**Kick-off: tracked robot kit with gripper arms**

A company that runs after-school robotics classes wants a second-level kit. A child of eight or older builds a tracked, remote-controlled robot that takes hold of a paper cup on the floor and moves it elsewhere. Lifting is not asked for. The company chooses its kit again each spring and compares how many robots still run at the end of term. Plan for 20,000 kits a year.

**Fit with the starter kit**
- The builder's joints use its M3 screws and nuts on a 10 mm hole pitch.
- Leads have three-way sockets at 2.54 mm. The infrared remote is the existing one.
- Children use hand tools only, with no solder or glue. Every kit is taken apart and rebuilt.

**Targets**
- Cup: 250 ml, 75 mm over the rim, 53 mm at the foot, 88 mm high, up to 50 g with contents. The open gripper has a mouth of at least 85 mm, because children steer by eye.
- Speed: at least 0.25 m/s on a level floor. It turns on the spot, also on classroom carpet.
- Ground clearance: at least 8 mm, for pencils and mat edges.
- Supply: 6 V from household cells. One set lasts two 45-minute lessons.
- Storage: the built robot, gripper open, fits a tray of 260 x 180 x 180 mm.
- Mass: at most 700 g with cells.
- Wiring faults: a plug in the wrong port, or turned round, does no damage. A short circuit is cut off within 1 s. EN 62115 applies.
- Falls: it should still drive after falling off a 700 mm desk.

It is used indoors, in dust and with sticky hands.

We assemble, test and pack in house. Our regular suppliers cover plastics and rubber moulding, sheet and wire work, machining, castings, extrusions, woodwork, circuit boards, cable sets and print.

The designer's answer:

**What the floor and the cup ask for**

I plan on 580 g, or 5.7 N. Dragging a 50 g cup at a friction of 0.3 takes only 0.15 N, so turning on carpet sizes the drive. With 118 mm of track on the ground and a friction of 0.8, the scrubbing moment is 0.8 × 5.7 × 0.118 / 4 = 0.13 N m. Tracks 124 mm apart must each push 1.1 N to overcome it. Rolling drag, taken as 15 % of the weight, adds 0.4 N a track. At a sprocket radius of 28.2 mm that makes about 0.043 N m a side.

**Why the tracks are triangles**

A low track driven at one of its ground wheels is the obvious layout. If the sprocket matches wheels whose axles are 17.5 mm up, a gearmotor 25 mm wide hangs 5 mm off the floor, and 8 mm is asked. A larger sprocket lifts it, but the motors then fill the space where the base plate has to be.

So the sprocket goes to the top, 75.5 mm up, with two idlers 110 mm apart below it. The gearmotors stand upright back to back, 15 mm apart, with their lower ends at 36.5 mm. The base plate runs beneath them with its top at 23 mm.

**A frame that children can rebuild**

The frame is perforated plate joined by steel angles. The plates are bare FR4, 1.6 mm thick, drilled and routed by the firm that makes the circuit boards. They need no tool, and screws can be tightened on them term after term. The same base, motor frames and small frames in 1.5 mm steel would weigh about 150 g more and bring the robot over the limit.

The angles are S355 strip, 7.5 x 1.52 mm, nickel plated. There are 22 in a kit, 440,000 a year, which pays for stamping. All four types share one section, with the first hole 7 mm from the bend and the rest at 10 mm.

**Gearing a small motor down**

A size-130 brushed motor gives 0.7 mN m rated and 3.6 mN m stalled, at 12,500 rpm free. Four meshes of 3.6, 3, 3 and 3 make 97.2:1. At 90 % a mesh, the sprocket gets 0.7 × 97.2 × 0.656 = 45 mN m, just above the 43 needed at 580 g, but short of the 49 at 660 g. With one 3:1 mesh fewer it would get 17 mN m.

Free speed is 129 rpm, or 0.38 m/s. At rated torque it falls by 0.7/3.6 to 0.30 m/s.

A train in a straight line would reach 57 mm below the sprocket axle with its motor and wall, to 19 mm above the floor and through the base plate. Instead the gears zigzag between two pins 12 mm apart, and the case is 52 mm long.

The wheels widen from 1.5 to 5.6 mm as torque grows. At stall the last acetal pinion carries 85 N mm / 3 mm = 28 N, about 25 MPa in the tooth, or an estimated 38 MPa with the root's notch. Acetal yields at about 65 MPa, so a steady stall needs no slip clutch. Fatigue and the jolt of a sudden jam have yet to be worked out before release. Acetal gears mesh with nylon ones, and the motor pinion is brass. Deck and cover are acetal because they carry the turning pin and the output shaft; the case carries neither and is ABS.

**Tracks that snap together**

A rubber belt would grip better, but it comes in one length and a torn one is scrap. I use 39 acetal links a side at 9.8 mm pitch. Each cheek springs 0.6 mm over the next link's pin. At 1.56 million links a year, a mould with slides for pins and eyes is justified.

The sprocket is 1.21 mm steel, blanked with 18 teeth, and bolts to a glass-filled nylon hub on the shaft's flats. Its six holes lie on a 20 mm circle, which sets them 10 mm apart like the kit's others. On a 24 mm circle they would be 12 mm apart. There is no tensioner. I estimate 1.7 mm of slack in the loop against 5.9 mm needed to climb the teeth.

Each idler turns on an M3 x 35 screw that a 15 mm post clamps to an angle. Two nuts locked against each other leave it 0.4 mm of end play.

**One finger moves**

Two driven fingers would need a gear pair or a second servo. A second servo adds another 1 A at stall to a rail that already reaches 3 A, about what the cells can give. So one finger is fixed and one swings. Both end in inward hooks, which pull the cup along when the robot reverses. The fixed finger's plate hangs on two screws, because a knock could turn it on one.

A standard servo suits the grid, because its ear holes are 10 mm apart across the case. A micro servo has one hole an ear. The servo stalls at 0.4 N m. With a firm cup against the finger plate at a lever of 40 mm, that is 10 N. If all of it reached one prong's hook, 47 mm from the nearest screw, the stress beside the hole would be 470 N mm / 1.66 mm³ = 283 MPa. S355 holds that; ordinary deep-drawing steel would stay bent.

**Cells, boards and leads**

I estimate 0.6 A in normal driving: each track motor takes about a quarter of its 1 A stall current, and servo and boards take the rest. AAA cells would last under an hour at that, AA cells roughly two and a half, so it takes four AA. Their holder is 17 mm thick. Flat on the base it would reach 40 mm and foul the gearmotors. Flat behind the carrier plate it would make the robot at least 265 mm long, too long for the tray. It stands upright behind the motors, where its weight counters the gripper.

The receiver goes on top, in view of the remote, with the motor driver screwed to its rear edge. The controller slopes at 60° on the front, so that its ports face the builder.

All three-pin ports are alike: signal through 2.2 kΩ, 6 V, minus. A three-way plug in the wrong one, or turned round, therefore does no harm. The rail has a 2 A resettable fuse, protection against reversed cells, and a cut-out that holds it off until the switch has been turned off. Each track motor has its own 0.35 A fuse.

No lead crosses a moving joint. A cable tie inside each motor case takes the pull on its pair.

**Building and mending it**

The gearmotors arrive closed by four screws. The child bolts each to its frame, then adds frames, idler axles, bridge, cell holder, gripper and boards. Each track is snapped into a loop on the table with its three wheels inside, then pushed onto the axles as one. Horn and moving finger follow, and leads and cells come last. A damaged link or angle is replaced alone.

**Check against the brief**

- Starter-kit fit: met for the angles, boards, sprockets, three-way leads and most plates, at 10 or 5 mm. Missed in places: the motor frame has some holes of its own, a 2.2 mm tapping screw holds each hub, and motors and cells have two-way plugs. Whether these exceptions may stay is a question for the company.
- Hand tools, no solder or glue: met. How often the links can be snapped, and the hub screws driven into their nylon shafts, is to be tested; shafts that strip need a metal insert.
- Existing remote: to be tested.
- Cup and mouth: met on size and force, with 94 mm open. Whether a stalled finger dents an empty cup is to be tested.
- Speed: met on fresh cells, 0.30 m/s at rated torque and 6 V. On a level floor it drops to 0.25 m/s at about 4.3 V, so the end of a set is to be measured.
- Turning on carpet: to be tested. The margin at rated torque is only about 5 % at 580 g and gone at 660 g, and acetal pads may slip. At the mass limit a turn takes 43 × 700 / 580 = 52 mN m, which asks 52 / (97.2 × 0.656) = 0.82 mN m of the motor. That is over its rated 0.7 but under a quarter of the 3.6 it stalls at, so for turns of a few seconds the gearing can stay. The test must also show that the motors and their 0.35 A fuses stand a lesson of such turns.
- Clearance: met, about 11 mm at the servo's lead.
- 6 V supply: met. Ninety minutes on one set: to be tested.
- Tray: met, about 235 x 157 x 162 mm, over finger, axle ends and leads.
- Mass: to be tested. I planned on 580 g, but the pieces add up to about 660 g, close to the limit.
- Wrong port or turned plug: met among the three-pin ports by their layout. A three-way plug pushed onto a motor's two-pin port: to be tested. A motor's plug on a three-pin port: missed, as it bypasses the 0.35 A fuse and a 1 A stall doesn't trip the 2 A one. That fuse must move into the motor's lead, or the plug be keyed. Short circuit: to be tested, estimated at 0.5 s. EN 62115: to be tested.
- A term's use in dust and with sticky hands: not shown. The gears are enclosed, but idlers, links and boards are open; wear and a coating for the boards have to be settled.
- Fall from a desk: missed. An idler's angle yields beside its nearest base screw at about 355 MPa × 1.66 mm³ / 27 mm = 22 N on the wheel. It carries 1.6 N standing, but far more in a 4.5 J fall. The child has to bend it back or replace it. The idler axles must be held at their outer ends too, by a plate on posts from the motor frame; its strength has to be worked out and drop-tested, within the 40 g left for mass.

Other points that stay open:
- A plug set one pin off still shorts the rail, and only the cut-out answers it. The ports need shrouds that stop this.
- Flat cells, three stalled motors or a reversal at full speed can trip the cut-out too. The controller must ramp reversals, and the trip point be worked out for used cells.
- The power switch is the only stop. The company has to say whether that will do in class.

I have yet to put the outer hold for the idler axles, the port shrouds and the change to the motors' fuses or plugs into the model below, and it can't be released without them.

design.py (build123d, millimetres) builds the pieces and their assembly, and ends with product, the parts list, where each made piece names the folder of its shop programs. Its other words: bodies: what moves as one, the first standing still; joins: how the copies of a body hold; joints: a tree, each at 0 in the pose drawn; couples: gears, screws, belts and cables; rolls: how it runs on the floor; cables: drawn only; order: each copy with the way it comes from, and how far; show: about six seconds of the product at work; along: threaded on before the wire is fixed; yearly: how many are made in a year; spec: the ratings, loads, sizes and flows of such a product; drives: what moves each axis; tools: tool points with their payload. Part 1 of 2:

FILE: design.py
"""Tracked cup carrier from a screw-together robot kit. x points to the rear, -y to its left, z up."""

from functools import cache
from math import acos, asin, atan2, ceil, cos, degrees, dist, hypot, pi, prod, radians, sin, tan

from build123d import *


# Bought units
DC_MOTOR_D = 20.1  # can diameter
DC_MOTOR_FLATS = [15.1]  # thickness over the can's flats; none if it is round
DC_MOTOR_BODY = 25  # length of the can and its end cap
DC_MOTOR_CAP = 5  # length of the end cap
DC_MOTOR_TABS = 3  # length of the terminals behind it
DC_MOTOR_SHAFT = 2  # shaft diameter, round
DC_MOTOR_SHAFT_L = 9  # shaft's end from the front
DC_MOTOR_BOSS = 6.1  # boss round the shaft, diameter
DC_MOTOR_BOSS_H = 1.6  # boss height
DC_MOTOR_SCREWS = []  # threads in the front from the middle, along x; none if it is clamped
DC_MOTOR_THREAD = 0  # their thread
DC_MOTOR_VENTS = []  # cooling windows in the can, height; none if closed

HOBBY_SERVO_CL = 40.4  # case length
HOBBY_SERVO_W = 20  # case width
HOBBY_SERVO_EARS = 54.5  # length over the ears
HOBBY_SERVO_ET = 2.5  # ear thickness
HOBBY_SERVO_HX = 49.5  # pitch of the ear holes along the case
HOBBY_SERVO_HY = 10  # pitch of the ear holes across the case; 0 if one hole an ear
HOBBY_SERVO_HOLE = 4.4  # ear hole
HOBBY_SERVO_UP = 10  # case top above the ears' underside
HOBBY_SERVO_DOWN = 26.7  # case bottom below the ears' underside
HOBBY_SERVO_AX = 10.1  # output's axis from the nearer end of the case
HOBBY_SERVO_BOSS = 13  # collar round the output, diameter
HOBBY_SERVO_BH = 1.6  # collar's height
HOBBY_SERVO_GEAR = 10  # second round cover beside the collar, diameter
HOBBY_SERVO_SPLINE = 5.9  # output spline's outer diameter
HOBBY_SERVO_TEETH = 25  # spline teeth
HOBBY_SERVO_SH = 3.8  # spline's height above the collar
HOBBY_SERVO_SCREW = 3  # horn screw's thread
HOBBY_SERVO_WIRE = 1.3  # width of one wire in the flat lead
HOBBY_SERVO_SLOT = 2.6  # opening from each ear hole to the ear's end
HOBBY_SERVO_RIB, HOBBY_SERVO_RIB_H = 1.5, 1.8  # gusset on each ear: width, height at the case
HOBBY_SERVO_GROMMET, HOBBY_SERVO_GROMMET_WALL = 2.5, 0.9  # sleeve round the lead: length, wall
HOBBY_SERVO_HEAD, HOBBY_SERVO_HEAD_H, HOBBY_SERVO_HEAD_IN = 3.4, 1.4, 2.6  # the floor's four screws: head, its height, axis from the case's sides

PIN_HEADER_P = 2.54  # pitch of the pins and of the rows
PIN_HEADER_ROWS = 1  # rows
PIN_HEADER_WIDE = 2.54  # width of the plastic bar
PIN_HEADER_BAR = 2.54  # thickness of the plastic bar along the pins
PIN_HEADER_PIN = 0.64  # side of the square pin
PIN_HEADER_OUT = 6  # length of pin that mates, beyond the bar
PIN_HEADER_TAIL = 3  # pin below the board's top
PIN_HEADER_ANGLE = 0  # 0 straight, 90 angled
PIN_HEADER_BACK = 0  # from the front board row to the bar, when angled

LATCHING_PUSH_SWITCH_W = 7  # body width, both ways
LATCHING_PUSH_SWITCH_H = 7.2  # body height above the board
LATCHING_PUSH_SWITCH_OUT = 12  # stem's top above the board when out
LATCHING_PUSH_SWITCH_STEM = 3  # stem width, along the rows
LATCHING_PUSH_SWITCH_STEM_Y = 3  # stem width, across the rows
LATCHING_PUSH_SWITCH_TRAVEL = 2.5  # full travel
LATCHING_PUSH_SWITCH_PIN = 2.54  # pin spacing in a row
LATCHING_PUSH_SWITCH_ROW = 5  # distance between the two rows
LATCHING_PUSH_SWITCH_CAP = []  # round push-on cap: diameter, top above the board

HEXAGON_STANDOFF_M = 3  # thread, major diameter
HEXAGON_STANDOFF_L = 15  # length
HEXAGON_STANDOFF_AF = 5.5  # width across flats
HEXAGON_STANDOFF_DEPTH = 7.5  # thread depth from each end; half of L where it runs right through
HEXAGON_STANDOFF_MALE_M = 3  # both threads, major diameter
HEXAGON_STANDOFF_MALE_PITCH = 0.5  # thread pitch
HEXAGON_STANDOFF_MALE_L = 20  # length of the hexagon, the height that it gives
HEXAGON_STANDOFF_MALE_STUD = 6  # stud length
HEXAGON_STANDOFF_MALE_AF = 5.5  # width across flats
HEXAGON_STANDOFF_MALE_DEPTH = 6  # female thread depth

CABLE_TIE_BUNDLE = 3.2  # diameter of the bundle that it is drawn round
CABLE_TIE_W = 2.5  # strap width
CABLE_TIE_T = 1  # strap thickness
CABLE_TIE_HEAD_L = 5  # head length, along the strap
CABLE_TIE_HEAD_W = 4.7  # width over all, across the head
CABLE_TIE_HEAD_H = 3.6  # head height, outward from the bundle

# The kit's system
GRID = 10
HALF = GRID / 2
HOLE = 3.2  # clearance for M3
PLATE = 1.6  # glass-epoxy plates and circuit boards
PLATE_R = 3
STRIP = 1.52
ANGLE_STEEL = "structural steel S355"  # as cold-forming strip, S355MC
STRIP_W = 7.5
STRIP_R = 0.8  # corners of a leg's end
BEND_R = 1.25
FIRST = 7  # first hole from the outer face of the bend
ANGLE_2X1, ANGLE_2X2, ANGLE_2X3, ANGLE_2X6 = (2, 1), (2, 2), (3, 2), (6, 2)  # holes in the long and the short leg
DRAFT, LEAD_IN, FLOOR_R = 0.5, 0.3, 0.5  # mouldings
NUT_H = 2.4  # ISO 4032 M3
WASHER_D, WASHER_T = 7, 0.5  # ISO 7089 M3

# Frame
BASE_L, BASE_W = 118, 78
BASE_COLUMNS, BASE_ROWS = 12, 8  # holes, in the middle of the plate
SMALL_L, SMALL_W = 78, 20
CROSS_L, CROSS_W = 40, 20
END_X = (BASE_COLUMNS - 1) * HALF  # end columns of the base
ROW_Y = (BASE_ROWS - 1) * HALF  # outer rows of the base
SIDE_Y = ROW_Y + FIRST  # inner faces of the motor frames
IDLER_Z = 17.5
BASE_TOP = IDLER_Z + FIRST - STRIP
FOOT_XS = (-5, 15)  # angles between base and motor frames
BRIDGE_XS = (0, 10)
BRIDGE_TOP = 103.2
POST_YS = (-25, 15)
TOP_POST, SHORT_POST = HEXAGON_STANDOFF_MALE_L, HEXAGON_STANDOFF_L
DECK_Z = BRIDGE_TOP + TOP_POST  # underside of the receiver
CARRIER_X, CARRIER_Z = 44, 85  # plate behind the motors that carries the cells
FRAME_HALF = 22  # motor frame
FRAME_SHOULDER = 92.5
LOBE = 4  # round the screw that locks the controller's slope

# Tracks
TRACK_Y = 62
LINKS = 39
PITCH = 9.8  # of the sprocket, and of a pulled track, whose pins lie against their eyes
PAD_L, PAD_W, PAD_T, PAD_R = 8.5, 23.5, 1.6, 0.8
GROOVE_W, GROOVE_L, GROOVE_DEPTH, GROOVE_PITCH = 1, 20.5, 0.3, 2.8
PIN_H = 4.7  # hinge line above the tread
EYE_R = 1.9
BAR_D = 3
PIN_D, PIN_HOLE, PIN_END = 1.8, 2, 4.1
EYE_X = PITCH - (PIN_HOLE - PIN_D) / 2
PIN_RAMP, EYE_RAMP, RAMP_ANGLE = 0.4, 0.5, 30  # lead-ins of pin and cheek, together deeper than the snap's 0.6 and its side play
NARROW_IN, NARROW_OUT, WIDE_IN, WIDE_OUT = 2, 3.3, 3.5, 4.7  # faces of the cheeks from the middle
JOG_OUT, JOG_IN, JOG_L = 2.3, 4, 1  # where the cheeks step outward
FIRST_HINGE, GROUND_LINKS = -58.3, 12  # the ground run, from its front end
SEATED_LINKS, FRONT_LINKS, REAR_LINKS = 5, 3, 2  # those that lie on the sprocket and on the idlers
TEETH = 18
SPROCKET_Z = 75.5
SPROCKET_R = PITCH / 2 / sin(pi / TEETH)
SPROCKET_T = 1.21
ROOT_HALF, FLANK, ROOT_R, TIP_R = 2.3, 30, 1.5, 1.5
SPROCKET_BORE = 9
BOLT_CIRCLE = 2 * GRID  # sets its six holes one pitch apart
SPROCKET_TURN = 170  # from straight down to a seat between two teeth
HUB_D, HUB_T, HUB_BOSS, HUB_BOSS_H = 32, 1.8, 9.4, 2.4
HUB_SOCKET, HUB_WEB, HUB_RECESS = 3, 1.4, 5.4
IDLER_D, IDLER_W, FLANGE_T = 29.5, 13.4, 1.7
BARREL_D = 2 * (IDLER_Z - PIN_H - EYE_R)  # it stands on the cheeks of the ground run
IDLER_RECESS, IDLER_PLAY = 7.6, 0.2
POST_SEAT, WASHER_SEAT = SIDE_Y + SHORT_POST + IDLER_PLAY + IDLER_W / 2 - TRACK_Y, WASHER_T + IDLER_PLAY  # depths of the inner and the outer recess
SLOT_R, SLOT_W, SLOT_ARC, IDLER_WEB = 6.6, 3, 138, 1.6  # curved pockets

# Gearmotor: z along its output from the deck's outer face, x toward the motor
CASE_W, CASE_L, CASE_R, CASE_WALL = 25, 52, 4, 1.6
CASE_X = 13  # middle of the case
CASE_H, DECK_T, COVER_H, ROOF = 30, 2, 16, 2
CASE_SCREWS = [(CASE_X + sx * (CASE_L / 2 - CASE_R), sy * (CASE_W / 2 - CASE_R)) for sx in (-1, 1) for sy in (-1, 1)]
TAP_CLEAR, TAP_PILOT, TAP_WELL, TAP_FLOOR, TAP_DEPTH = 2.4, 1.75, 4.6, 2, 5.7  # for 2.2 mm tapping screws
CASE_BOSS, BOSS_CORE = TAP_WELL / 2 + 1.2, 3
EAR_XS, EAR_Y, EAR_EDGE, EAR_T = (8, 18), 17.5, 4.5, 2.5
DECK_Y = SIDE_Y - EAR_T
LIP_T, LIP_H, LIP_PLAY = 1, 1, 0.1
RIB_T, RIB_W, RIB_H = 1.4, 9, 16
PRESSURE, BACKLASH, TIP_GAP, ROOT_ROUND = 20, 0.08, 0.25, 0.2
# The meshes from the motor on: module, teeth of pinion and wheel, the pinion's shift, addenda of pinion and wheel in modules
MOTOR_MESH = (0.5, 10, 36, 0.1, 0.9, 1)
FINE_MESH = (0.5, 12, 36, 0.3, 1.05, 1.25)
COARSE_MESH = (0.6, 10, 30, 0.3, 1, 1.05)
MESHES = [MOTOR_MESH, FINE_MESH, COARSE_MESH, COARSE_MESH]
STAGES = [wheel / pinion for _, pinion, wheel, *_ in MESHES]
RATIO = prod(STAGES)  # 97.2 : 1
CENTRES = [module * (pinion + wheel) / 2 for module, pinion, wheel, *_ in MESHES]
LAY_X, MOTOR_X = CENTRES[1], CENTRES[1] + CENTRES[0]
WHEEL_TS, WHEEL_GAP, GEAR_PLAY = (1.5, 1.5, 2.6, 5.6), 0.5, 0.2  # the wheels widen with their torque
WEB_IN, WEB_OUT, WEB_DEPTHS = 4, 6.4, (0.6, 0.6, 1, 3)
COLLAR_D = 8.4  # the output's thrust face
LEVELS = [(k + 1) * WHEEL_GAP + sum(WHEEL_TS[:k]) for k in range(4)]  # undersides of the four wheels
PINION_TOPS = [LEVELS[2] - GEAR_PLAY, LEVELS[3] - GEAR_PLAY, LEVELS[3] + WHEEL_TS[3] - GEAR_PLAY]
GEAR_PIN, GEAR_BORE, PIN_SOCKET, PIN_BEARING, PIN_SEAT, PIN_BOSS = 2, 2.2, 2.05, 2.15, 2.8, 4.4
NEST_D, NEST_H = PIN_BOSS + 0.4, 0.6
LAY_PIN_L, LAY_PIN_PLAY = 17.8, 0.2  # DIN 5402 needle roller, whose length is h13: never over size
OUTPUT_PIN_L, OUTPUT_PIN_Z = 16, 0.6 - PIN_SEAT
MOTOR_PINION_H, MOTOR_PINION_BORE = 3.2, 1.98
SHAFT_D, SHAFT_FLATS, SHAFT_PLAY = 6, 4.4, 0.2
BUSH_D, BUSH_H = 9.4, 1.2
HUB_Z = TRACK_Y - SPROCKET_T / 2 - DECK_Y  # the sprocket's seat
SHAFT_END = HUB_Z - HUB_T - HUB_BOSS_H + HUB_SOCKET
MOTOR_FLATS, MOTOR_TAB_Y = DC_MOTOR_FLATS[0], 0.33 * DC_MOTOR_D  # size 130 motor
MOTOR_RPM, MOTOR_RATED, MOTOR_STALL = 12500, 0.0007, 0.0036  # free speed; N m
EFFICIENCY = 0.9**4  # four greased meshes
LEAD_X, LEAD_HOLE = -2, 3.4
CASE_FLOOR = CASE_WALL - CASE_H - DECK_T

# Gripper: standard hobby servo, z from the underside of its ears
SPLINE_TOP = HOBBY_SERVO_UP + HOBBY_SERVO_BH + HOBBY_SERVO_SH
SERVO_MID = HOBBY_SERVO_CL / 2 - HOBBY_SERVO_AX
SERVO_X = -END_X - SERVO_MID - HOBBY_SERVO_HX / 2
SERVO_Z = BASE_TOP + SHORT_POST + WASHER_T  # its rear ear stands on two posts
ARM_X = SERVO_X + SERVO_MID - HOBBY_SERVO_HX / 2  # front ear
HORN_T, HORN_W, HORN_L, HORN_HUB, HORN_HUB_H, HORN_RIB = 2.4, 10, 14.5, 8.6, 3.2, 0.8
SINK_D = 6.72  # ISO 10642 M3
FINGER_OPEN = 17.5
REACH = FIRST + (ANGLE_2X6[0] - 1) * GRID  # last hole of a long angle from its bend

# Boards; each list gives the middle of a header
CONTROLLER_L, CONTROLLER_W, CONTROLLER_SLOPE = 80, 60, 60
PIVOT = (-16.7, 88)  # x, z of the screws that the controller's angles hang on
LOCK = (PIVOT[0] - GRID * sin(radians(CONTROLLER_SLOPE)), PIVOT[1] + GRID * cos(radians(CONTROLLER_SLOPE)))  # a second screw on the right keeps the slope
RECEIVER_X, RECEIVER_Y = (-35, 45), (-30, 25)
DRIVER_X, DRIVER_Y = (35, 65), (-30, 20)
JOINT_X = 40  # screws through both top boards
HEADER_HOLE, PLUG_H = 1, 14
DRIVE_PORTS = [(20 + k * PIN_HEADER_P, 15) for k in range(4)]
SERVO_PORT = (20 - 2 * PIN_HEADER_P, 15)
REMOTE_PORT = (-28, 15)
POWER_AT, SWITCH_AT = (-27, -15), (-23, 1)
RECEIVER_PORT = (31, 16)
DRIVER_PORTS = [(60, 2 + k * PIN_HEADER_P) for k in range(4)]
MOTOR_PORTS = [(60, -15), (60, -11)]
POWER_P, SOCKET_L, SOCKET_W, SOCKET_H, SOCKET_WALL, SOCKET_FLOOR, POWER_PLUG_H = 2.5, 7.4, 5.8, 7, 0.8, 2, 9  # JST XH
SWITCH_HOLE = 0.9
WIRE, ENTRY = 1.2, 2  # 24 AWG leads; depth of a plug's wire entries

# The ways that the leads take
DRIVER_WAY = [
    (62, 10, 153), (60, 19, 157), (50, 27, 148), (43, 28, 138), (27, 31, 123), (10, 30, 114),
    (-7, 25, 112), (-25, 10, 114), (-41, -4, 116), (-52, -17, 112), (-56, -22, 102),
]
RECEIVER_WAY = [(36, 16, 153), (41, 24, 157), (42, 32, 151), (27, 38, 128), (14, 36, 118), (-10, 28, 118), (-29, 20, 111), (-47, 23, 113), (-55, 27, 107)]
SERVO_WAY = [
    (-108, -4, 15), (-105, -13, 14), (-92, -16, 13), (-77, -18, 16), (-64, -24, 27), (-51, -28, 32), (-33, -36, 33), (-18, -25, 38),
    (-30, -13, 38), (-56, -14, 39), (-70, -15, 48), (-80, -13, 63), (-80, -10, 83), (-74, -11, 98), (-63, -14, 102),
]
LEFT_MOTOR_WAY = [
    (58, -21, 151), (59, -31, 148), (62, -36, 136), (57, -39, 118), (47, -42, 105),
    (38, -36, 96), (29, -23, 91), (19, -8, 91), (8, -2.5, 90), (1, -1.6, 84),
]
RIGHT_MOTOR_WAY = [
    (60, -8, 150), (63, -1, 154), (68, 8, 151), (65, 22, 142), (53, 28, 125), (39, 27, 107),
    (32, 14, 96), (20, 6, 92), (8, 2.5, 90), (1, 1.6, 84),
]
CASE_WAY = [(LEAD_X + dx, 0, CASE_FLOOR + dz) for dx, dz in ((0, -2.5), (0, 1), (0, 4.5), (1.5, 8), (5, 9.5), (9, 8.3), (12.5, 5.3), (16, 2.8))]  # from the hole to the terminals
BATTERY_WAY = [
    (48, 0, 28), (36, 0, 32), (32, 0, 45), (33, 3, 60), (34, 15, 79), (29, 29, 98), (14, 36, 112),
    (-13, 35, 118), (-34, 36, 117), (-51, 36, 110), (-66, 34, 97), (-69, 32, 83), (-67, 29, 75),
]

# Cell holder for 4 x AA (IEC LR6): z out of its back, y along the cells
HOLDER_W, HOLDER_L, HOLDER_H, HOLDER_FLOOR, HOLDER_END, HOLDER_R = 64, 58, 17, 2, 1.6, 5
HOLDER_Z, HOLDER_SCREW_Y = 70, 15
CELL_D, CELL_L, CELL_PITCH, CRADLE_D, CRADLE_L, CRADLE_LIP = 14.3, 50.3, 15.5, 14.7, 12, 3
CELL_Z = HOLDER_FLOOR + CRADLE_D / 2
CELLS = [((k - 1.5) * CELL_PITCH, 1 if k % 2 else -1) for k in range(4)]  # place and way of the plus pole
EYELET_D, EYELET_T, STRAP_T = 6.5, 0.5, 0.3
HOLDER_ROOM = HOLDER_L - 2 * HOLDER_END
STRAPS = [((k - 1) * CELL_PITCH, -1 if k % 2 else 1) for k in range(3)]  # they put the cells in series

# Paper cup
CUP_AT, CUP_RIM, CUP_FOOT, CUP_H, CUP_WALL, CUP_ROLL, CUP_FLOOR = (-199, -20), 75, 53, 88, 0.4, 3, 5
APPROACH, RETREAT = 58, 60
SWEEP_AXIS = (100, -6, 0)

UP = (Align.CENTER, Align.CENTER, Align.MIN)
DOWN = (Align.CENTER, Align.CENTER, Align.MAX)


def steps(first, last, step=HALF):
    return [first + k * step for k in range(round((last - first) / step) + 1)]


def polar(r, angle):
    return r * cos(angle), r * sin(angle)


def place(at, z=(0, 0, 1), x=None):
    return Plane(at, x_dir=x, z_dir=z).location


def spot(location, *at):
    return (location * Pos(*at)).position


def way(location, *direction):
    return spot(location, *direction) - location.position


# Perforated plates and boards: corners as (x, y, radius), holes as (x, y)
def oblong(x0, x1, y0, y1, r=PLATE_R):
    return [(x0, y0, r), (x1, y0, r), (x1, y1, r), (x0, y1, r)]


def centred(length, width):
    return oblong(-length / 2, length / 2, -width / 2, width / 2)


def rounded_outline(corners):
    with BuildSketch(mode=Mode.PRIVATE) as outline:
        Polygon(*[c[:2] for c in corners], align=None)
        for radius in sorted({c[2] for c in corners}):
            fillet([v for v in outline.vertices() if any(c[2] == radius and dist(c[:2], (v.X, v.Y)) < 1e-6 for c in corners)], radius)
    return outline.sketch


def perforated(corners, holes, window=None, pins=()):
    with BuildPart() as plate:
        with BuildSketch():
            add(rounded_outline(corners))
            with Locations(*holes):
                Circle(HOLE / 2, mode=Mode.SUBTRACT)
            if window:
                add(rounded_outline(window), mode=Mode.SUBTRACT)
            for x, y, d in pins:
                with Locations((x, y)):
                    Circle(d / 2, mode=Mode.SUBTRACT)
        extrude(amount=PLATE)
    return plate.part


def row(at, count, along, pitch=PIN_HEADER_P):
    """The pins of a header that lies along x or y."""
    return [(at[0] + (k - (count - 1) / 2) * pitch * (along == "x"), at[1] + (k - (count - 1) / 2) * pitch * (along == "y")) for k in range(count)]


BASE_OUTLINE = centred(BASE_L, BASE_W)
BASE_HOLES = [(x, y) for x in steps(-END_X, END_X, GRID) for y in steps(-ROW_Y, ROW_Y, GRID)] + [(x, y) for x in (-GRID, 0, GRID) for y in (-GRID, 0, GRID)]
SMALL_OUTLINE = centred(SMALL_L, SMALL_W)
SMALL_HOLES = [(x, y) for x in [*steps(-ROW_Y, ROW_Y, GRID), 0] for y in (-HALF, 0, HALF)]
CROSS_OUTLINE = centred(CROSS_W, CROSS_L)
CROSS_HOLES = [(x, y) for x in (-HALF, HALF) for y in steps(-3 * HALF, 3 * HALF, GRID)]

TIE_XS = [CARRIER_X - FIRST - k * GRID for k in (1, 2)]  # screws of the cell carrier's angles
BRIDGE_BOLT_Z = BRIDGE_TOP - PLATE - FIRST
FRAME_OUTLINE = [  # x and z of the robot
    (-FRAME_HALF, BASE_TOP, PLATE_R), (FRAME_HALF, BASE_TOP, PLATE_R), (FRAME_HALF, CARRIER_Z - 2 * GRID, GRID),
    (TIE_XS[0] + HALF, CARRIER_Z - HALF, HALF), (TIE_XS[0] + HALF, FRAME_SHOULDER, HALF), (BRIDGE_XS[1] + HALF, FRAME_SHOULDER, PLATE_R),
    (BRIDGE_XS[1] + HALF, BRIDGE_TOP, PLATE_R), (BRIDGE_XS[0] - HALF, BRIDGE_TOP, PLATE_R), (BRIDGE_XS[0] - HALF, FRAME_SHOULDER, PLATE_R),
    (PIVOT[0], FRAME_SHOULDER, HALF), (LOCK[0] + LOBE / 2, LOCK[1] + LOBE, LOBE), (LOCK[0] - LOBE, LOCK[1] + LOBE, LOBE),
    (LOCK[0] - LOBE, LOCK[1] - LOBE, LOBE), (-FRAME_HALF, PIVOT[1] - HALF, HALF),
]
FRAME_PLAY = 0.25
FRAME_WINDOW = oblong(-CASE_W / 2 - FRAME_PLAY, CASE_W / 2 + FRAME_PLAY, SPROCKET_Z - CASE_X - CASE_L / 2 - FRAME_PLAY, SPROCKET_Z - CASE_X + CASE_L / 2 + FRAME_PLAY, CASE_R + FRAME_PLAY)
EAR_HOLES = [(s * EAR_Y, SPROCKET_Z - x) for s in (-1, 1) for x in EAR_XS]
FRAME_HOLES = [*[(x, BASE_TOP + FIRST) for x in FOOT_XS], *[(x, BRIDGE_BOLT_Z) for x in BRIDGE_XS], *EAR_HOLES, PIVOT, LOCK, *[(x, CARRIER_Z) for x in TIE_XS]]

CONTROLLER_OUTLINE = centred(CONTROLLER_L, CONTROLLER_W)
CONTROLLER_ROW = CONTROLLER_W / 2 - HALF
CONTROLLER_HOLES = [(x, y) for x in steps(-ROW_Y, ROW_Y) for y in steps(-CONTROLLER_ROW, CONTROLLER_ROW) if abs(x) == ROW_Y or y == CONTROLLER_ROW]
CONTROLLER_PORTS = [*DRIVE_PORTS, SERVO_PORT, REMOTE_PORT]
SWITCH_PINS = [p for s in (-1, 1) for p in row((SWITCH_AT[0], SWITCH_AT[1] + s * LATCHING_PUSH_SWITCH_ROW / 2), 3, "x")]
RECEIVER_OUTLINE = oblong(*RECEIVER_X, *RECEIVER_Y)
RECEIVER_HOLES = [
    *[(x, POST_YS[0]) for x in steps(RECEIVER_X[0] + HALF, JOINT_X)],
    *[(x, y) for x in (RECEIVER_X[0] + HALF, JOINT_X) for y in steps(POST_YS[0] + HALF, RECEIVER_Y[1] - HALF)],
    *[(x, POST_YS[1]) for x in BRIDGE_XS],
]
DRIVER_OUTLINE = oblong(*DRIVER_X, *DRIVER_Y)
DRIVER_HOLES = [(x, y) for x in steps(JOINT_X, DRIVER_X[1] - HALF) for y in POST_YS]


def make_base_plate():
    return perforated(BASE_OUTLINE, BASE_HOLES)


def make_small_frame():
    return perforated(SMALL_OUTLINE, SMALL_HOLES)


def make_cross_plate():
    return perforated(CROSS_OUTLINE, CROSS_HOLES)


def make_motor_frame():
    return perforated(FRAME_OUTLINE, FRAME_HOLES, FRAME_WINDOW)


def make_controller_board():
    pins = [p for at in CONTROLLER_PORTS for p in row(at, 3, "y")] + row(POWER_AT, 2, "y", POWER_P)
    return perforated(CONTROLLER_OUTLINE, CONTROLLER_HOLES, pins=[(*p, HEADER_HOLE) for p in pins] + [(*p, SWITCH_HOLE) for p in SWITCH_PINS])


def make_receiver_board():
    return perforated(RECEIVER_OUTLINE, RECEIVER_HOLES, pins=[(*p, HEADER_HOLE) for p in row(RECEIVER_PORT, 3, "y")])


def make_driver_board():
    pins = [p for at in DRIVER_PORTS for p in row(at, 3, "x")] + [p for at in MOTOR_PORTS for p in row(at, 2, "x")]
    return perforated(DRIVER_OUTLINE, DRIVER_HOLES, pins=[(*p, HEADER_HOLE) for p in pins])


# Steel angles: the long leg lies along x on z = 0, the short one rises along z from x = 0
def leg(holes):
    return FIRST + (holes - 1) * GRID + STRIP_W / 2


def angle(long, short):
    with BuildPart() as strip:
        with BuildSketch(Plane.XZ) as section:
            Polygon((0, 0), (leg(long), 0), (leg(long), STRIP), (STRIP, STRIP), (STRIP, leg(short)), (0, leg(short)), align=None)
            fillet(section.vertices().sort_by_distance((STRIP, STRIP))[0], BEND_R)
            fillet(section.vertices().sort_by_distance((0, 0))[0], BEND_R + STRIP)
        extrude(amount=STRIP_W / 2, both=True)
        fillet(strip.edges().filter_by(Axis.Z).group_by(Axis.X)[-1] + strip.edges().filter_by(Axis.X).group_by(Axis.Z)[-1], STRIP_R)
        with Locations(*[(FIRST + k * GRID, 0, 0) for k in range(long)], *[Location((0, 0, FIRST + k * GRID), (0, 90, 0)) for k in range(short)]):
            Cylinder(HOLE / 2, 3 * STRIP, mode=Mode.SUBTRACT)
    return strip.part


def make_angle_2x1():
    return angle(*ANGLE_2X1)


def make_angle_2x2():
    return angle(*ANGLE_2X2)


def make_angle_2x3():
    return angle(*ANGLE_2X3)


def make_angle_2x6():
    return angle(*ANGLE_2X6)


# Track
def sprocket_corners():
    root, half = SPROCKET_R - BAR_D / 2 - 0.1, pi / TEETH
    slope = tan(radians(FLANK))
    point = (root * slope - ROOT_HALF) / (slope - tan(half)) / cos(half)  # where two flanks meet
    foot, beside = hypot(root, ROOT_HALF), atan2(ROOT_HALF, root)
    return [(*polar(r, 2 * k * half + a), fillet_r) for k in range(TEETH) for r, a, fillet_r in ((foot, -beside, ROOT_R), (foot, beside, ROOT_R), (point, half, TIP_R))]


SPROCKET_HOLES = [polar(BOLT_CIRCLE / 2, k * pi / 3) for k in range(6)]


def make_sprocket():
    with BuildPart() as sprocket:
        with BuildSketch():
            add(rounded_outline(sprocket_corners()))
            Circle(SPROCKET_BORE / 2, mode=Mode.SUBTRACT)
            with Locations(*SPROCKET_HOLES):
                Circle(HOLE / 2, mode=Mode.SUBTRACT)
        extrude(amount=SPROCKET_T)
    return sprocket.part


def make_sprocket_hub():
    with BuildPart() as hub:
        Cylinder(HUB_D / 2, HUB_T, align=DOWN)
        Cylinder(HUB_BOSS / 2, HUB_T + HUB_BOSS_H, align=DOWN)
        Cylinder(SPROCKET_BORE / 2 - 0.1, SPROCKET_T, align=UP)  # pilot
        chamfer(hub.edges().group_by(Axis.Z)[-1], LEAD_IN)
        with BuildSketch(Plane.XY.offset(-HUB_T - HUB_BOSS_H)):
            Circle(SHAFT_D / 2 + 0.05)
            Rectangle(2 * SHAFT_D, SHAFT_FLATS + 0.1, mode=Mode.INTERSECT)
        extrude(amount=HUB_SOCKET, mode=Mode.SUBTRACT)
        chamfer(hub.faces().sort_by(Axis.Z)[0].inner_wires()[0].edges(), LEAD_IN)
        with Locations((0, 0, SHAFT_END - HUB_Z + HUB_WEB)):
            Cylinder(HUB_RECESS / 2, SPROCKET_T, align=UP, mode=Mode.SUBTRACT)
        Hole(TAP_CLEAR / 2)
        with Locations(*SPROCKET_HOLES[::2]):
            Hole(HOLE / 2)
    return hub.part


def make_idler():
    half, rim, taper = IDLER_W / 2, IDLER_D / 2, tan(radians(2)) * (IDLER_D - BARREL_D) / 2
    with BuildPart() as idler:
        with BuildSketch(Plane.XZ):
            Polygon(
                (HOLE / 2, 0), (BARREL_D / 2, 0), (BARREL_D / 2, half - FLANGE_T), (rim, half - FLANGE_T + taper), (rim, half), (HOLE / 2, half), align=None,
            )
        revolve(axis=Axis.Z)
        with BuildSketch(Plane.XY.offset(half)):
            for middle in (0, 180):
                with BuildLine(mode=Mode.PRIVATE) as arc:
                    CenterArc((0, 0), SLOT_R, middle - SLOT_ARC / 2, SLOT_ARC)
                SlotArc(arc.edge(), SLOT_W)
        extrude(amount=IDLER_WEB / 2 - half, taper=1, mode=Mode.SUBTRACT)
        mirror(about=Plane.XY)
        for side, seat in ((-1, POST_SEAT), (1, WASHER_SEAT)):
            with Locations((0, 0, side * half)):
                Cylinder(IDLER_RECESS / 2, 2 * seat, mode=Mode.SUBTRACT)
            chamfer(mouth(idler, HOLE, 0, side * (half - seat)), LEAD_IN)
    return idler.part


def cheek_face():
    """The inner face of a link's cheek from above, up to the lead-in at its nose."""
    nose = EYE_X + EYE_R
    return [(-EYE_R, NARROW_IN), (JOG_IN, NARROW_IN), (JOG_IN + JOG_L, WIDE_IN), (nose - EYE_RAMP / tan(radians(RAMP_ANGLE)), WIDE_IN), (nose, WIDE_IN + EYE_RAMP)]


def make_track_link():
    """x runs along the track from the link's bar to its eyes, z toward the wheels. Links are pushed together end on."""
    start, back = (PITCH - PAD_L) / 2, PAD_T - PIN_H
    with BuildPart() as link:
        with BuildSketch(Plane.XZ):  # cheek from the side
            with Locations((EYE_X / 2, 0)):
                SlotCenterToCenter(EYE_X, 2 * EYE_R)
            with Locations((start, back)):
                Rectangle(JOG_IN - start, -back, align=(Align.MIN, Align.MIN))
            with Locations((EYE_X, 0)):
                Circle(PIN_HOLE / 2, mode=Mode.SUBTRACT)
        extrude(amount=-WIDE_OUT)
        with BuildSketch():  # cheek from above: its wide end springs over the next link's pin
            Polygon(*cheek_face(), (EYE_X + EYE_R, WIDE_OUT), (JOG_OUT + JOG_L, WIDE_OUT), (JOG_OUT, NARROW_OUT), (-EYE_R, NARROW_OUT), align=None)
        extrude(amount=PIN_H, both=True, mode=Mode.INTERSECT)
        with BuildSketch(Plane.XZ):  # the bar that the teeth push
            Circle(BAR_D / 2)
            with Locations((start, back)):
                Rectangle(BAR_D / 2 - start, -back, align=(Align.MIN, Align.MIN))
        extrude(amount=-NARROW_IN)
        with BuildSketch(Plane.XZ):
            Circle(PIN_D / 2)
        extrude(amount=-PIN_END)
        with BuildSketch():  # a ramp on the pin's leading side; the side that pulls stays square
            with Locations((-PIN_D / 2, PIN_END)):
                Polygon((0, 0), (0, -PIN_RAMP), (PIN_RAMP / tan(radians(RAMP_ANGLE)), 0), align=None)
        extrude(amount=PIN_D, both=True, mode=Mode.SUBTRACT)
        mirror(about=Plane.XZ)
        with BuildSketch(Plane.XY.offset(-PIN_H)):
            with Locations((PITCH / 2, 0)):
                RectangleRounded(PAD_L, PAD_W, PAD_R)
        extrude(amount=PAD_T)
        with BuildSketch(Plane.XY.offset(-PIN_H)):
            with Locations(*[((PITCH + s * GROOVE_PITCH) / 2, 0) for s in (-1, 1)]):
                SlotOverall(GROOVE_L, GROOVE_W, rotation=90)
        extrude(amount=GROOVE_DEPTH, mode=Mode.SUBTRACT)
    return link.part


def round_idler(hinge, end, count):
    """The hinges from that end of the ground run (-1 the front, 1 the rear) up round its idler: each link lies on the barrel."""
    hinges, axle = [hinge], (end * END_X, IDLER_Z)
    for _ in range(count):
        x, z = hinges[-1]
        dx, dz = polar(PITCH, atan2(axle[1] - z, axle[0] - x) - end * asin((BARREL_D / 2 + EYE_R) / dist((x, z), axle)))
        hinges.append((x + dx, z + dz))
    return hinges


def free_run(first, last, count):
    """The hinges between two others, on an even bow that takes up the slack of so many links."""
    low, high = 0, pi / count
    for _ in range(40):
        bend = (low + high) / 2
        low, high = (bend, high) if PITCH * sin(count * bend / 2) / sin(bend / 2) > dist(first, last) else (low, bend)
    hinges, heading = [first], atan2(last[1] - first[1], last[0] - first[0])
    for k in range(count - 1):
        dx, dz = polar(PITCH, heading + (k - (count - 1) / 2) * bend)
        hinges.append((hinges[-1][0] + dx, hinges[-1][1] + dz))
    return hinges[1:]


def track_hinges():
    """The hinges round the pulled loop, in x and z, from the sprocket over the front idler; the rear run has the slack."""
    seats = [(x, SPROCKET_Z + z) for x, z in (polar(SPROCKET_R, radians(SPROCKET_TURN - 90) + (k - SEATED_LINKS // 2) * 2 * pi / TEETH) for k in range(SEATED_LINKS + 1))]
    ground = [(FIRST_HINGE + k * PITCH, PIN_H) for k in range(GROUND_LINKS + 1)]
    front, rear = round_idler(ground[0], -1, FRONT_LINKS)[::-1], round_idler(ground[-1], 1, REAR_LINKS)
    free, ahead = LINKS - SEATED_LINKS - GROUND_LINKS - FRONT_LINKS - REAR_LINKS, ceil(dist(seats[-1], front[0]) / PITCH)
    return [*seats, *free_run(seats[-1], front[0], ahead), *front, *ground[1:-1], *rear, *free_run(rear[-1], seats[0], free - ahead), seats[0]]


# Gearmotor
@cache
def gear_outline(module, teeth, shift, addendum, dedendum, turn, rounding):
    """Involute teeth with round roots; one stands on x when turn, in pitches, is 0."""
    pressure, pitch_r = radians(PRESSURE), module * teeth / 2
    base, root, tip = pitch_r * cos(pressure), pitch_r - module * (dedendum - shift), pitch_r + module * (addendum + shift)
    thick = module * (pi / 2 + 2 * shift * tan(pressure)) - BACKLASH / 2
    foot = root + rounding
    start = max(base, foot)

    def half(r):
        roll = acos(min(base / r, 1))
        return thick / 2 / pitch_r + tan(pressure) - pressure - tan(roll) + roll

    with BuildSketch(mode=Mode.PRIVATE) as outline:
        with BuildLine():
            for k in range(teeth):
                at, step = 2 * pi * (k + turn) / teeth, 2 * pi / teeth
                for s in (-1, 1):
                    ThreePointArc(*[polar(r, at + s * half(r)) for r in (start, (start + tip) / 2, tip)])
                    if foot < start:
                        Line(polar(foot, at + s * half(start)), polar(start, at + s * half(start)))
                Line(polar(tip, at - half(tip)), polar(tip, at + half(tip)))
                ThreePointArc(polar(foot, at + half(start)), polar(root, at + step / 2), polar(foot, at + step - half(start)))
        make_face()
    return outline.sketch


def pinion_outline(stage, rounding=ROOT_ROUND):
    module, teeth, _, shift, own, mate = MESHES[stage]
    return gear_outline(module, teeth, shift, own, mate + TIP_GAP, 0.5, rounding)


def wheel(stage):
    module, _, teeth, shift, mate, own = MESHES[stage]
    with BuildPart(mode=Mode.PRIVATE) as disc:
        extrude(gear_outline(module, teeth, -shift, own, mate + TIP_GAP, 0, ROOT_ROUND), amount=WHEEL_TS[stage], dir=(0, 0, 1))
        with BuildSketch(Plane.XZ) as recess:
            with Locations(((WEB_IN + WEB_OUT) / 2, 0)):
                Trapezoid(WEB_OUT - WEB_IN, WEB_DEPTHS[stage], 88, align=(Align.CENTER, Align.MIN))
            fillet(recess.vertices().group_by(Axis.Y)[-1], ROOT_ROUND)
        revolve(axis=Axis.Z, mode=Mode.SUBTRACT)
    return disc.part


def make_motor_pinion():
    with BuildPart() as pinion:
        extrude(pinion_outline(0, rounding=0), amount=MOTOR_PINION_H, dir=(0, 0, 1))
        Hole(MOTOR_PINION_BORE / 2)
        chamfer(pinion.faces().sort_by(Axis.Z)[0].inner_wires()[0].edges(), LEAD_IN)
    return pinion.part


def cluster(stage, nest=0.0):
    with BuildPart() as gear:
        add(wheel(stage))
        extrude(pinion_outline(stage + 1), amount=PINION_TOPS[stage] - LEVELS[stage], dir=(0, 0, 1))
        Hole(GEAR_BORE / 2)
        if nest:
            Cylinder(NEST_D / 2, nest, align=UP, mode=Mode.SUBTRACT)
        chamfer(mouth(gear, GEAR_BORE, 0, nest), LEAD_IN)
    return gear.part


def make_first_gear():
    return cluster(0)


def make_middle_gear():
    return cluster(1, nest=NEST_H)


def make_third_gear():
    return cluster(2)


def make_output_gear():
    """Moulded over its steel pin, which turns in the deck: pin and shaft bear it at both ends, and its collar keeps the teeth off the cover."""
    top = SHAFT_END - LEVELS[3]
    with BuildPart() as gear:
        add(wheel(3), rotation=(0, 0, -SPROCKET_TURN))
        with Locations((0, 0, WHEEL_TS[3])):
            Cylinder(COLLAR_D / 2, COVER_H - ROOF - GEAR_PLAY - LEVELS[3] - WHEEL_TS[3], align=UP)
        Cylinder(SHAFT_D / 2, top, align=UP)
        with Locations(*[(0, s * (SHAFT_FLATS + SHAFT_D) / 2, top) for s in (-1, 1)]):
            Box(SHAFT_D, SHAFT_D, HUB_SOCKET + 0.1, align=DOWN, mode=Mode.SUBTRACT)
        chamfer(gear.faces().sort_by(Axis.Z)[-1].edges(), LEAD_IN)
        with Locations((0, 0, top)):
            Cylinder(TAP_PILOT / 2, TAP_DEPTH, align=DOWN, mode=Mode.SUBTRACT)
        with Locations((0, 0, OUTPUT_PIN_Z - LEVELS[3])):
            add(gear_pin(OUTPUT_PIN_L), mode=Mode.SUBTRACT)
    return gear.part


def mouth(part, d, x, z):
    """The edge of the bore of that diameter at x on the piece's middle line, at height z."""
    circles = part.edges().filter_by(GeomType.CIRCLE)
    return circles.filter_by(lambda e: abs(2 * e.radius - d) < 0.01 and (e.arc_center - Vector(x, 0, z)).length < 0.01)


def case_room(boss):
    """The room inside the case's walls, less a screw boss of that radius in each corner."""
    with BuildSketch(mode=Mode.PRIVATE) as room:
        with Locations((CASE_X, 0)):
            Rectangle(CASE_L - 2 * CASE_WALL, CASE_W - 2 * CASE_WALL)
            with GridLocations(CASE_L, CASE_W, 2, 2):
                RectangleRounded(2 * (CASE_R + boss), 2 * (CASE_R + boss), boss, mode=Mode.SUBTRACT)
    return room.sketch


def make_motor_case():
    floor, lean = CASE_H - CASE_WALL, tan(radians(DRAFT))
    with BuildPart() as case:
        with BuildSketch():
            with Locations((CASE_X, 0)):
                RectangleRounded(CASE_L, CASE_W, CASE_R)
        extrude(amount=-CASE_H, taper=DRAFT)
        fillet(case.faces().sort_by(Axis.Z)[0].edges(), 0.5)
        extrude(case_room(CASE_BOSS), amount=-floor, taper=DRAFT, mode=Mode.SUBTRACT)
        fillet(case.faces().filter_by(Plane.XY).sort_by(Axis.Z)[1].edges(), FLOOR_R)
        with BuildSketch(Plane.XY.offset(-floor)):  # ribs against the motor's flats; the leads pass on both sides
            with Locations((MOTOR_X - MOTOR_FLATS / 2 - 0.05 - RIB_T / 2, 0)):
                Rectangle(RIB_T, RIB_W)
            with Locations((MOTOR_X + MOTOR_FLATS / 2 + 0.05, 0)):
                Rectangle(CASE_X + (CASE_L - CASE_WALL - MOTOR_FLATS) / 2 - MOTOR_X, RIB_T, align=(Align.MIN, Align.CENTER))
        extrude(amount=RIB_H, taper=DRAFT)
        with Locations((MOTOR_X, 0, -floor)):  # seat of the motor's end cap
            Cylinder(DC_MOTOR_BOSS / 2 + 0.1 + RIB_T, floor - DC_MOTOR_BODY, align=UP)
            Cylinder(DC_MOTOR_BOSS / 2 + 0.1, floor - DC_MOTOR_BODY, align=UP, mode=Mode.SUBTRACT)
        chamfer(mouth(case, DC_MOTOR_BOSS + 0.2, MOTOR_X, -DC_MOTOR_BODY), LEAD_IN)
        with Locations((LEAD_X, 0, -floor)):
            Cylinder(LEAD_HOLE / 2, CASE_WALL, align=DOWN, mode=Mode.SUBTRACT)
        with Locations(*[(x, y, -TAP_FLOOR) for x, y in CASE_SCREWS]):
            Cone(TAP_WELL / 2 + lean * (CASE_H - TAP_FLOOR), TAP_WELL / 2, CASE_H - TAP_FLOOR, align=DOWN, mode=Mode.SUBTRACT)
            Cylinder(TAP_CLEAR / 2, TAP_FLOOR, align=UP, mode=Mode.SUBTRACT)
    return case.part


def make_gear_deck():
    inset = CASE_WALL + LIP_PLAY + LIP_T / 2
    with BuildPart() as deck:
        with BuildSketch():
            with Locations((CASE_X, 0)):
                RectangleRounded(CASE_L, CASE_W, CASE_R)
        extrude(amount=-DECK_T)
        with BuildSketch(Plane.XY.offset(-DECK_T - LIP_H)):  # lips that locate case and cover
            with Locations(*[(LAY_X / 2, s * (CASE_W / 2 - inset)) for s in (-1, 1)]):
                Rectangle(LAY_X, LIP_T)
            with Locations(*[(CASE_X + s * (CASE_L / 2 - inset), 0) for s in (-1, 1)]):
                Rectangle(LIP_T, CASE_W / 4)
        extrude(amount=DECK_T + 2 * LIP_H)
        for x, level, bore in ((LAY_X, LEVELS[0], PIN_SOCKET), (0, LEVELS[1] + NEST_H, PIN_BEARING)):  # the lay pin's seat and the output pin's bearing
            with Locations((x, 0, -PIN_SEAT - 1)):
                Cylinder(PIN_BOSS / 2, PIN_SEAT + 1 + level - GEAR_PLAY, align=UP)
            with Locations((x, 0, -PIN_SEAT)):
                Cylinder(bore / 2, LAY_PIN_L, align=UP, mode=Mode.SUBTRACT)
            chamfer(mouth(deck, bore, x, level - GEAR_PLAY), LEAD_IN - 0.05)
        with Locations((MOTOR_X, 0)):
            Hole(DC_MOTOR_BOSS / 2 + 0.05)
        chamfer(mouth(deck, DC_MOTOR_BOSS + 0.1, MOTOR_X, -DECK_T), LEAD_IN)
        with Locations(*CASE_SCREWS):
            Hole(TAP_CLEAR / 2)
    return deck.part


def make_gear_cover():
    roof, boss = COVER_H - ROOF, PINION_TOPS[2] + GEAR_PLAY
    with BuildPart() as cover:
        with BuildSketch():
            with Locations((CASE_X, 0)):
                RectangleRounded(CASE_L, CASE_W, CASE_R)
        extrude(amount=COVER_H, taper=DRAFT)
        fillet(cover.faces().sort_by(Axis.Z)[-1].edges(), 1)
        with BuildSketch():
            with Locations((sum(EAR_XS) / 2, 0)):
                RectangleRounded(EAR_XS[1] - EAR_XS[0] + 2 * EAR_EDGE, 2 * (EAR_Y + EAR_EDGE), PLATE_R)
            with Locations(*[(x, s * EAR_Y) for x in EAR_XS for s in (-1, 1)]):
                Circle(HOLE / 2, mode=Mode.SUBTRACT)
        extrude(amount=EAR_T)
        extrude(case_room(PIN_BOSS / 2), amount=roof, taper=DRAFT, mode=Mode.SUBTRACT)
        fillet(cover.faces().filter_by(Plane.XY).sort_by(Axis.Z)[1].edges(), FLOOR_R)
        with Locations((0, 0, COVER_H)):
            Cylinder(BUSH_D / 2, BUSH_H, align=UP)
        Hole((SHAFT_D + SHAFT_PLAY) / 2)
        with Locations((LAY_X, 0, roof)):
            Cylinder(PIN_BOSS / 2, roof - boss, align=DOWN)
        with Locations((LAY_X, 0, LAY_PIN_L + LAY_PIN_PLAY - PIN_SEAT)):
            Cylinder(PIN_SOCKET / 2, ROOF, align=DOWN, mode=Mode.SUBTRACT)
        chamfer(mouth(cover, PIN_SOCKET, LAY_X, boss) + mouth(cover, SHAFT_D + SHAFT_PLAY, 0, roof), LEAD_IN)
        with BuildSketch():
            with Locations(*CASE_SCREWS):
                Circle(TAP_PILOT / 2 + 0.04)
        extrude(amount=TAP_DEPTH, taper=DRAFT, mode=Mode.SUBTRACT)
        with BuildSketch(Plane.XY.offset(COVER_H)):  # the bosses are cored from outside, down to a floor over the screws' points
            with Locations(*CASE_SCREWS):
                Circle(BOSS_CORE / 2)
        extrude(amount=TAP_DEPTH + CASE_WALL - COVER_H, taper=DRAFT, mode=Mode.SUBTRACT)
    return cover.part


# Gripper
def make_servo_horn():
    """z from the top of the spline; the finger's angle lies between the two ribs."""
    with BuildPart() as horn:
        with BuildSketch():
            with Locations(((HORN_L - HORN_W / 2) / 2, 0)):
                RectangleRounded(HORN_L + HORN_W / 2, HORN_W, 2)
        extrude(amount=HORN_T + HORN_RIB)
        with Locations((0, 0, HORN_T)):
            Box(3 * HORN_L, STRIP_W + 0.2, HORN_RIB, align=UP, mode=Mode.SUBTRACT)
        with BuildSketch():  # 25-tooth servo spline
            Circle(HORN_HUB / 2)
            Circle(HOBBY_SERVO_SPLINE / 2 + 0.02, mode=Mode.SUBTRACT)
            with PolarLocations(HOBBY_SERVO_SPLINE / 2, HOBBY_SERVO_TEETH):
                Rectangle(0.5, 0.28)
        extrude(amount=-HORN_HUB_H)
        with Locations((0, 0, HORN_T)):
            CounterSinkHole(HOLE / 2, SINK_D / 2, HORN_T, 90)
            with Locations((GRID, 0)):
                Hole(HOLE / 2)
    return horn.part


# Standard parts
def cross_recess(top, size):
    with BuildPart(mode=Mode.PRIVATE) as recess:
        with BuildSketch(Plane.XY.offset(top)):
            Rectangle(size, size / 4)
            Rectangle(size / 4, size)
        extrude(amount=-size / 2.5)
    return recess.part


def pan_screw(d, length, head, high, point):
    with BuildPart() as screw:
        Cylinder(head / 2, high, align=UP)
        fillet(screw.edges().group_by(Axis.Z)[-1], 0.55 * high)
        Cylinder(d / 2, length, align=DOWN)
        chamfer(screw.edges().group_by(Axis.Z)[0], point)
        add(cross_recess(high, 0.52 * head), mode=Mode.SUBTRACT)
    return screw.part


def make_screw():
    return pan_screw(3, 6, 5.6, 2.4, 0.35)


def make_long_screw():
    return pan_screw(3, 8, 5.6, 2.4, 0.35)


def make_axle_screw():
    return pan_screw(3, 35, 5.6, 2.4, 0.35)


def make_case_screw():
    return pan_screw(2.2, 9.5, 4.2, 1.8, 0.9)


def make_hub_screw():
    return pan_screw(2.2, 6.5, 4.2, 1.8, 0.9)


def make_sunk_screw():
    with BuildPart() as screw:
        Cone(1.5, SINK_D / 2, SINK_D / 2 - 1.5, align=DOWN)
        Cylinder(1.5, 6, align=DOWN)
        with BuildSketch():
            RegularPolygon(1, 6, major_radius=False)
        extrude(amount=-1.1, mode=Mode.SUBTRACT)
    return screw.part


def make_nut():
    with BuildPart() as nut:
        Cylinder(3.2, NUT_H, align=UP)
        chamfer(nut.edges().filter_by(GeomType.CIRCLE), 0.4)
        with BuildSketch():
            RegularPolygon(2.75, 6, major_radius=False)
        extrude(amount=NUT_H, mode=Mode.INTERSECT)
        Hole(1.5)
    return nut.part


def make_washer():
    with BuildPart() as washer:
        Cylinder(WASHER_D / 2, WASHER_T, align=UP)
        Hole(HOLE / 2)
    return washer.part


def make_cable_tie():
    r = CABLE_TIE_BUNDLE / 2
    with BuildPart() as tie:
        with Locations((-r - CABLE_TIE_T / 2, 0, -r - CABLE_TIE_HEAD_H / 2)):
            Box(CABLE_TIE_HEAD_L, CABLE_TIE_HEAD_W, CABLE_TIE_HEAD_H)
            fillet(tie.edges().filter_by(Axis.Z), CABLE_TIE_HEAD_L / 5)
            fillet(tie.faces().sort_by(Axis.Z)[0].edges(), CABLE_TIE_T / 3)
            Box(CABLE_TIE_T * 2, CABLE_TIE_W + 0.6, CABLE_TIE_HEAD_H, mode=Mode.SUBTRACT)  # the slot for the tail
            Box(CABLE_TIE_T, CABLE_TIE_W, CABLE_TIE_HEAD_H)  # the tail, cut flush
        with BuildSketch(Plane.XZ):  # the strap leaves the head sideways and comes back down into it
            Circle(r + CABLE_TIE_T)
            with Locations((-(r + CABLE_TIE_T) / 2, -(r + CABLE_TIE_T) / 2)):
                Rectangle(r + CABLE_TIE_T, r + CABLE_TIE_T)
            Circle(r, mode=Mode.SUBTRACT)
            with Locations((-r / 2, -r / 2)):
                Rectangle(r, r, mode=Mode.SUBTRACT)
        extrude(amount=CABLE_TIE_W / 2, both=True)
    return tie.part


def gear_pin(length):
    with BuildPart(mode=Mode.PRIVATE) as pin:
        Cylinder(GEAR_PIN / 2, length, align=UP)
        chamfer(pin.edges().filter_by(GeomType.CIRCLE), 0.2)
    return pin.part


def dc_motor_helper(width, top, length):
    with BuildSketch(Plane.XY.offset(top)) as outline:
        Circle(width / 2)
        for flats in DC_MOTOR_FLATS:
            Rectangle(width + 1, flats + width - DC_MOTOR_D, mode=Mode.INTERSECT)
    return extrude(outline.sketch, -length)


def make_dc_motor_motor():
    top = Align.CENTER, Align.CENTER, Align.MAX
    with BuildPart() as motor:
        add(dc_motor_helper(DC_MOTOR_D, 0, DC_MOTOR_BODY - DC_MOTOR_CAP))
        fillet(motor.faces().sort_by(Axis.Z)[-1].edges(), 0.9)  # the can is drawn from sheet
        add(dc_motor_helper(DC_MOTOR_D - 1, DC_MOTOR_CAP - DC_MOTOR_BODY, DC_MOTOR_CAP))  # plastic end cap
        Cylinder(DC_MOTOR_BOSS / 2, DC_MOTOR_BOSS_H, align=(Align.CENTER, Align.CENTER, Align.MIN))
        Cylinder(DC_MOTOR_SHAFT / 2 + 0.02, 2 * DC_MOTOR_BOSS_H + 2, mode=Mode.SUBTRACT)
        with Locations((0, 0, -DC_MOTOR_BODY)):
            Cylinder(DC_MOTOR_BOSS / 2, DC_MOTOR_TABS / 2, align=top)  # rear bearing
        with Locations((-DC_MOTOR_D * 0.33, 0, -DC_MOTOR_BODY), (DC_MOTOR_D * 0.33, 0, -DC_MOTOR_BODY)):
            Box(0.4, DC_MOTOR_D * 0.1, DC_MOTOR_TABS, align=top)  # terminals
        for x in DC_MOTOR_SCREWS:
            with Locations((x, 0, 0)):
                Cylinder(DC_MOTOR_THREAD / 2, 6, mode=Mode.SUBTRACT)
        for high in DC_MOTOR_VENTS:
            with Locations((0, DC_MOTOR_D / 2, -high), (0, -DC_MOTOR_D / 2, -high)):
                Box(DC_MOTOR_D * 0.35, 4, high, mode=Mode.SUBTRACT)
    return motor.part

def make_dc_motor_shaft():
    with BuildPart() as shaft:
        with Locations((0, 0, -DC_MOTOR_BOSS_H - 0.9)):
            Cylinder(DC_MOTOR_SHAFT / 2, DC_MOTOR_SHAFT_L + DC_MOTOR_BOSS_H + 0.9, align=(Align.CENTER, Align.CENTER, Align.MIN))
        chamfer(shaft.edges().group_by(Axis.Z)[-1], 0.2)
    return shaft.part


def make_hobby_servo_case():
    mid = HOBBY_SERVO_AX - HOBBY_SERVO_CL / 2
    head = pan_screw(2, 2, HOBBY_SERVO_HEAD, HOBBY_SERVO_HEAD_H - 0.1, 0.2)
    lead_w, lead_t = 3 * HOBBY_SERVO_WIRE + 0.6, HOBBY_SERVO_WIRE + 0.6
    with BuildPart() as case:
        with Locations((mid, 0, (HOBBY_SERVO_UP - HOBBY_SERVO_DOWN) / 2)):
            Box(HOBBY_SERVO_CL, HOBBY_SERVO_W, HOBBY_SERVO_UP + HOBBY_SERVO_DOWN)
        fillet(case.edges().filter_by(Axis.Z), HOBBY_SERVO_W * 0.05)
        for z in (HOBBY_SERVO_UP - 0.28 * (HOBBY_SERVO_UP + HOBBY_SERVO_DOWN) * 0.5, 0.25 * HOBBY_SERVO_UP - 0.75 * HOBBY_SERVO_DOWN):  # seams between lid, middle and floor
            with BuildSketch(Plane.XY.offset(z)):
                with Locations((mid, 0)):
                    Rectangle(HOBBY_SERVO_CL + 1, HOBBY_SERVO_W + 1)
                    Rectangle(HOBBY_SERVO_CL - 0.5, HOBBY_SERVO_W - 0.5, mode=Mode.SUBTRACT)
            extrude(amount=0.25, mode=Mode.SUBTRACT)
        with BuildSketch():
            with Locations((mid, 0)):
                RectangleRounded(HOBBY_SERVO_EARS, HOBBY_SERVO_W, HOBBY_SERVO_W * 0.08)
                with Locations(*[(x, y) for x in (-HOBBY_SERVO_HX / 2, HOBBY_SERVO_HX / 2) for y in (-HOBBY_SERVO_HY / 2, HOBBY_SERVO_HY / 2)]):
                    Circle(HOBBY_SERVO_HOLE / 2, mode=Mode.SUBTRACT)
                with GridLocations(HOBBY_SERVO_EARS, HOBBY_SERVO_HY, 2, 2):
                    Rectangle(HOBBY_SERVO_EARS - HOBBY_SERVO_HX, HOBBY_SERVO_SLOT, mode=Mode.SUBTRACT)
        extrude(amount=HOBBY_SERVO_ET)
        with BuildSketch(Plane.XZ):  # gussets
            with Locations((mid, HOBBY_SERVO_ET)):
                Polygon((-HOBBY_SERVO_EARS / 2, 0), (HOBBY_SERVO_EARS / 2, 0), (HOBBY_SERVO_CL / 2, HOBBY_SERVO_RIB_H), (-HOBBY_SERVO_CL / 2, HOBBY_SERVO_RIB_H), align=None)
        extrude(amount=HOBBY_SERVO_RIB / 2, both=True)
        with Locations(Pos(mid, 0, HOBBY_SERVO_HEAD_H - HOBBY_SERVO_DOWN) * Rot(180, 0, 0)):  # screw heads, sunk in the floor
            with GridLocations(HOBBY_SERVO_CL - 2 * HOBBY_SERVO_HEAD_IN, HOBBY_SERVO_W - 2 * HOBBY_SERVO_HEAD_IN, 2, 2):
                Cylinder(HOBBY_SERVO_HEAD / 2 + 0.3, HOBBY_SERVO_HEAD_H, align=UP, mode=Mode.SUBTRACT)
                add(head)
        with Locations((0, 0, HOBBY_SERVO_UP + HOBBY_SERVO_BH / 2)):
            Cylinder(HOBBY_SERVO_BOSS / 2, HOBBY_SERVO_BH)
        with Locations((-HOBBY_SERVO_BOSS / 2 - HOBBY_SERVO_GEAR * 0.15, 0, HOBBY_SERVO_UP + HOBBY_SERVO_BH / 2)):
            Cylinder(HOBBY_SERVO_GEAR / 2, HOBBY_SERVO_BH)
        with Locations((0, 0, HOBBY_SERVO_UP + HOBBY_SERVO_BH)):
            Hole(HOBBY_SERVO_SPLINE / 2 + 0.2, 2)
        with BuildSketch(Plane.YZ.offset(HOBBY_SERVO_AX)):  # grommet
            with Locations((0, 4 - HOBBY_SERVO_DOWN)):
                RectangleRounded(lead_w + 2 * HOBBY_SERVO_GROMMET_WALL, lead_t + 2 * HOBBY_SERVO_GROMMET_WALL, HOBBY_SERVO_GROMMET_WALL)
        extrude(amount=HOBBY_SERVO_GROMMET, taper=6)
        with Locations((HOBBY_SERVO_AX - 1.5, 0, 4 - HOBBY_SERVO_DOWN)):
            Box(1.5 + HOBBY_SERVO_GROMMET, lead_w, lead_t, align=(Align.MIN, Align.CENTER, Align.CENTER), mode=Mode.SUBTRACT)  # where the lead comes out
    return case.part


def make_hobby_servo_output():
    low, top = HOBBY_SERVO_UP + HOBBY_SERVO_BH - 2, HOBBY_SERVO_UP + HOBBY_SERVO_BH + HOBBY_SERVO_SH
    with BuildPart() as output:
        with Locations((0, 0, (low + top) / 2)):
            Cylinder(HOBBY_SERVO_SPLINE / 2, top - low)
        with Locations((0, 0, top - HOBBY_SERVO_SH / 2 + 0.2)):
            with PolarLocations(HOBBY_SERVO_SPLINE / 2, HOBBY_SERVO_TEETH):
                Box(0.1 * HOBBY_SERVO_SPLINE, 1.3 * HOBBY_SERVO_SPLINE / HOBBY_SERVO_TEETH, HOBBY_SERVO_SH - 0.4, mode=Mode.SUBTRACT)  # between the teeth
        with Locations((0, 0, top)):
            Hole(HOBBY_SERVO_SCREW / 2, HOBBY_SERVO_SH + 1)
    return output.part


def make_hexagon_standoff_standoff():
    up = (Align.CENTER, Align.CENTER, Align.MIN)
    with BuildPart() as standoff:
        Cylinder(0.59 * HEXAGON_STANDOFF_AF, HEXAGON_STANDOFF_L, align=up)
        chamfer(standoff.edges().filter_by(GeomType.CIRCLE), 0.08 * HEXAGON_STANDOFF_AF)  # turned ends, which cut the hexagon's corners
        with BuildSketch():
            RegularPolygon(HEXAGON_STANDOFF_AF / 2, 6, major_radius=False, rotation=30)
        extrude(amount=HEXAGON_STANDOFF_L, mode=Mode.INTERSECT)
        with Locations((0, 0, 0), (0, 0, HEXAGON_STANDOFF_L - HEXAGON_STANDOFF_DEPTH)):
            Cylinder(HEXAGON_STANDOFF_M / 2, HEXAGON_STANDOFF_DEPTH, align=up, mode=Mode.SUBTRACT)  # threads, at their major diameter
    return standoff.part
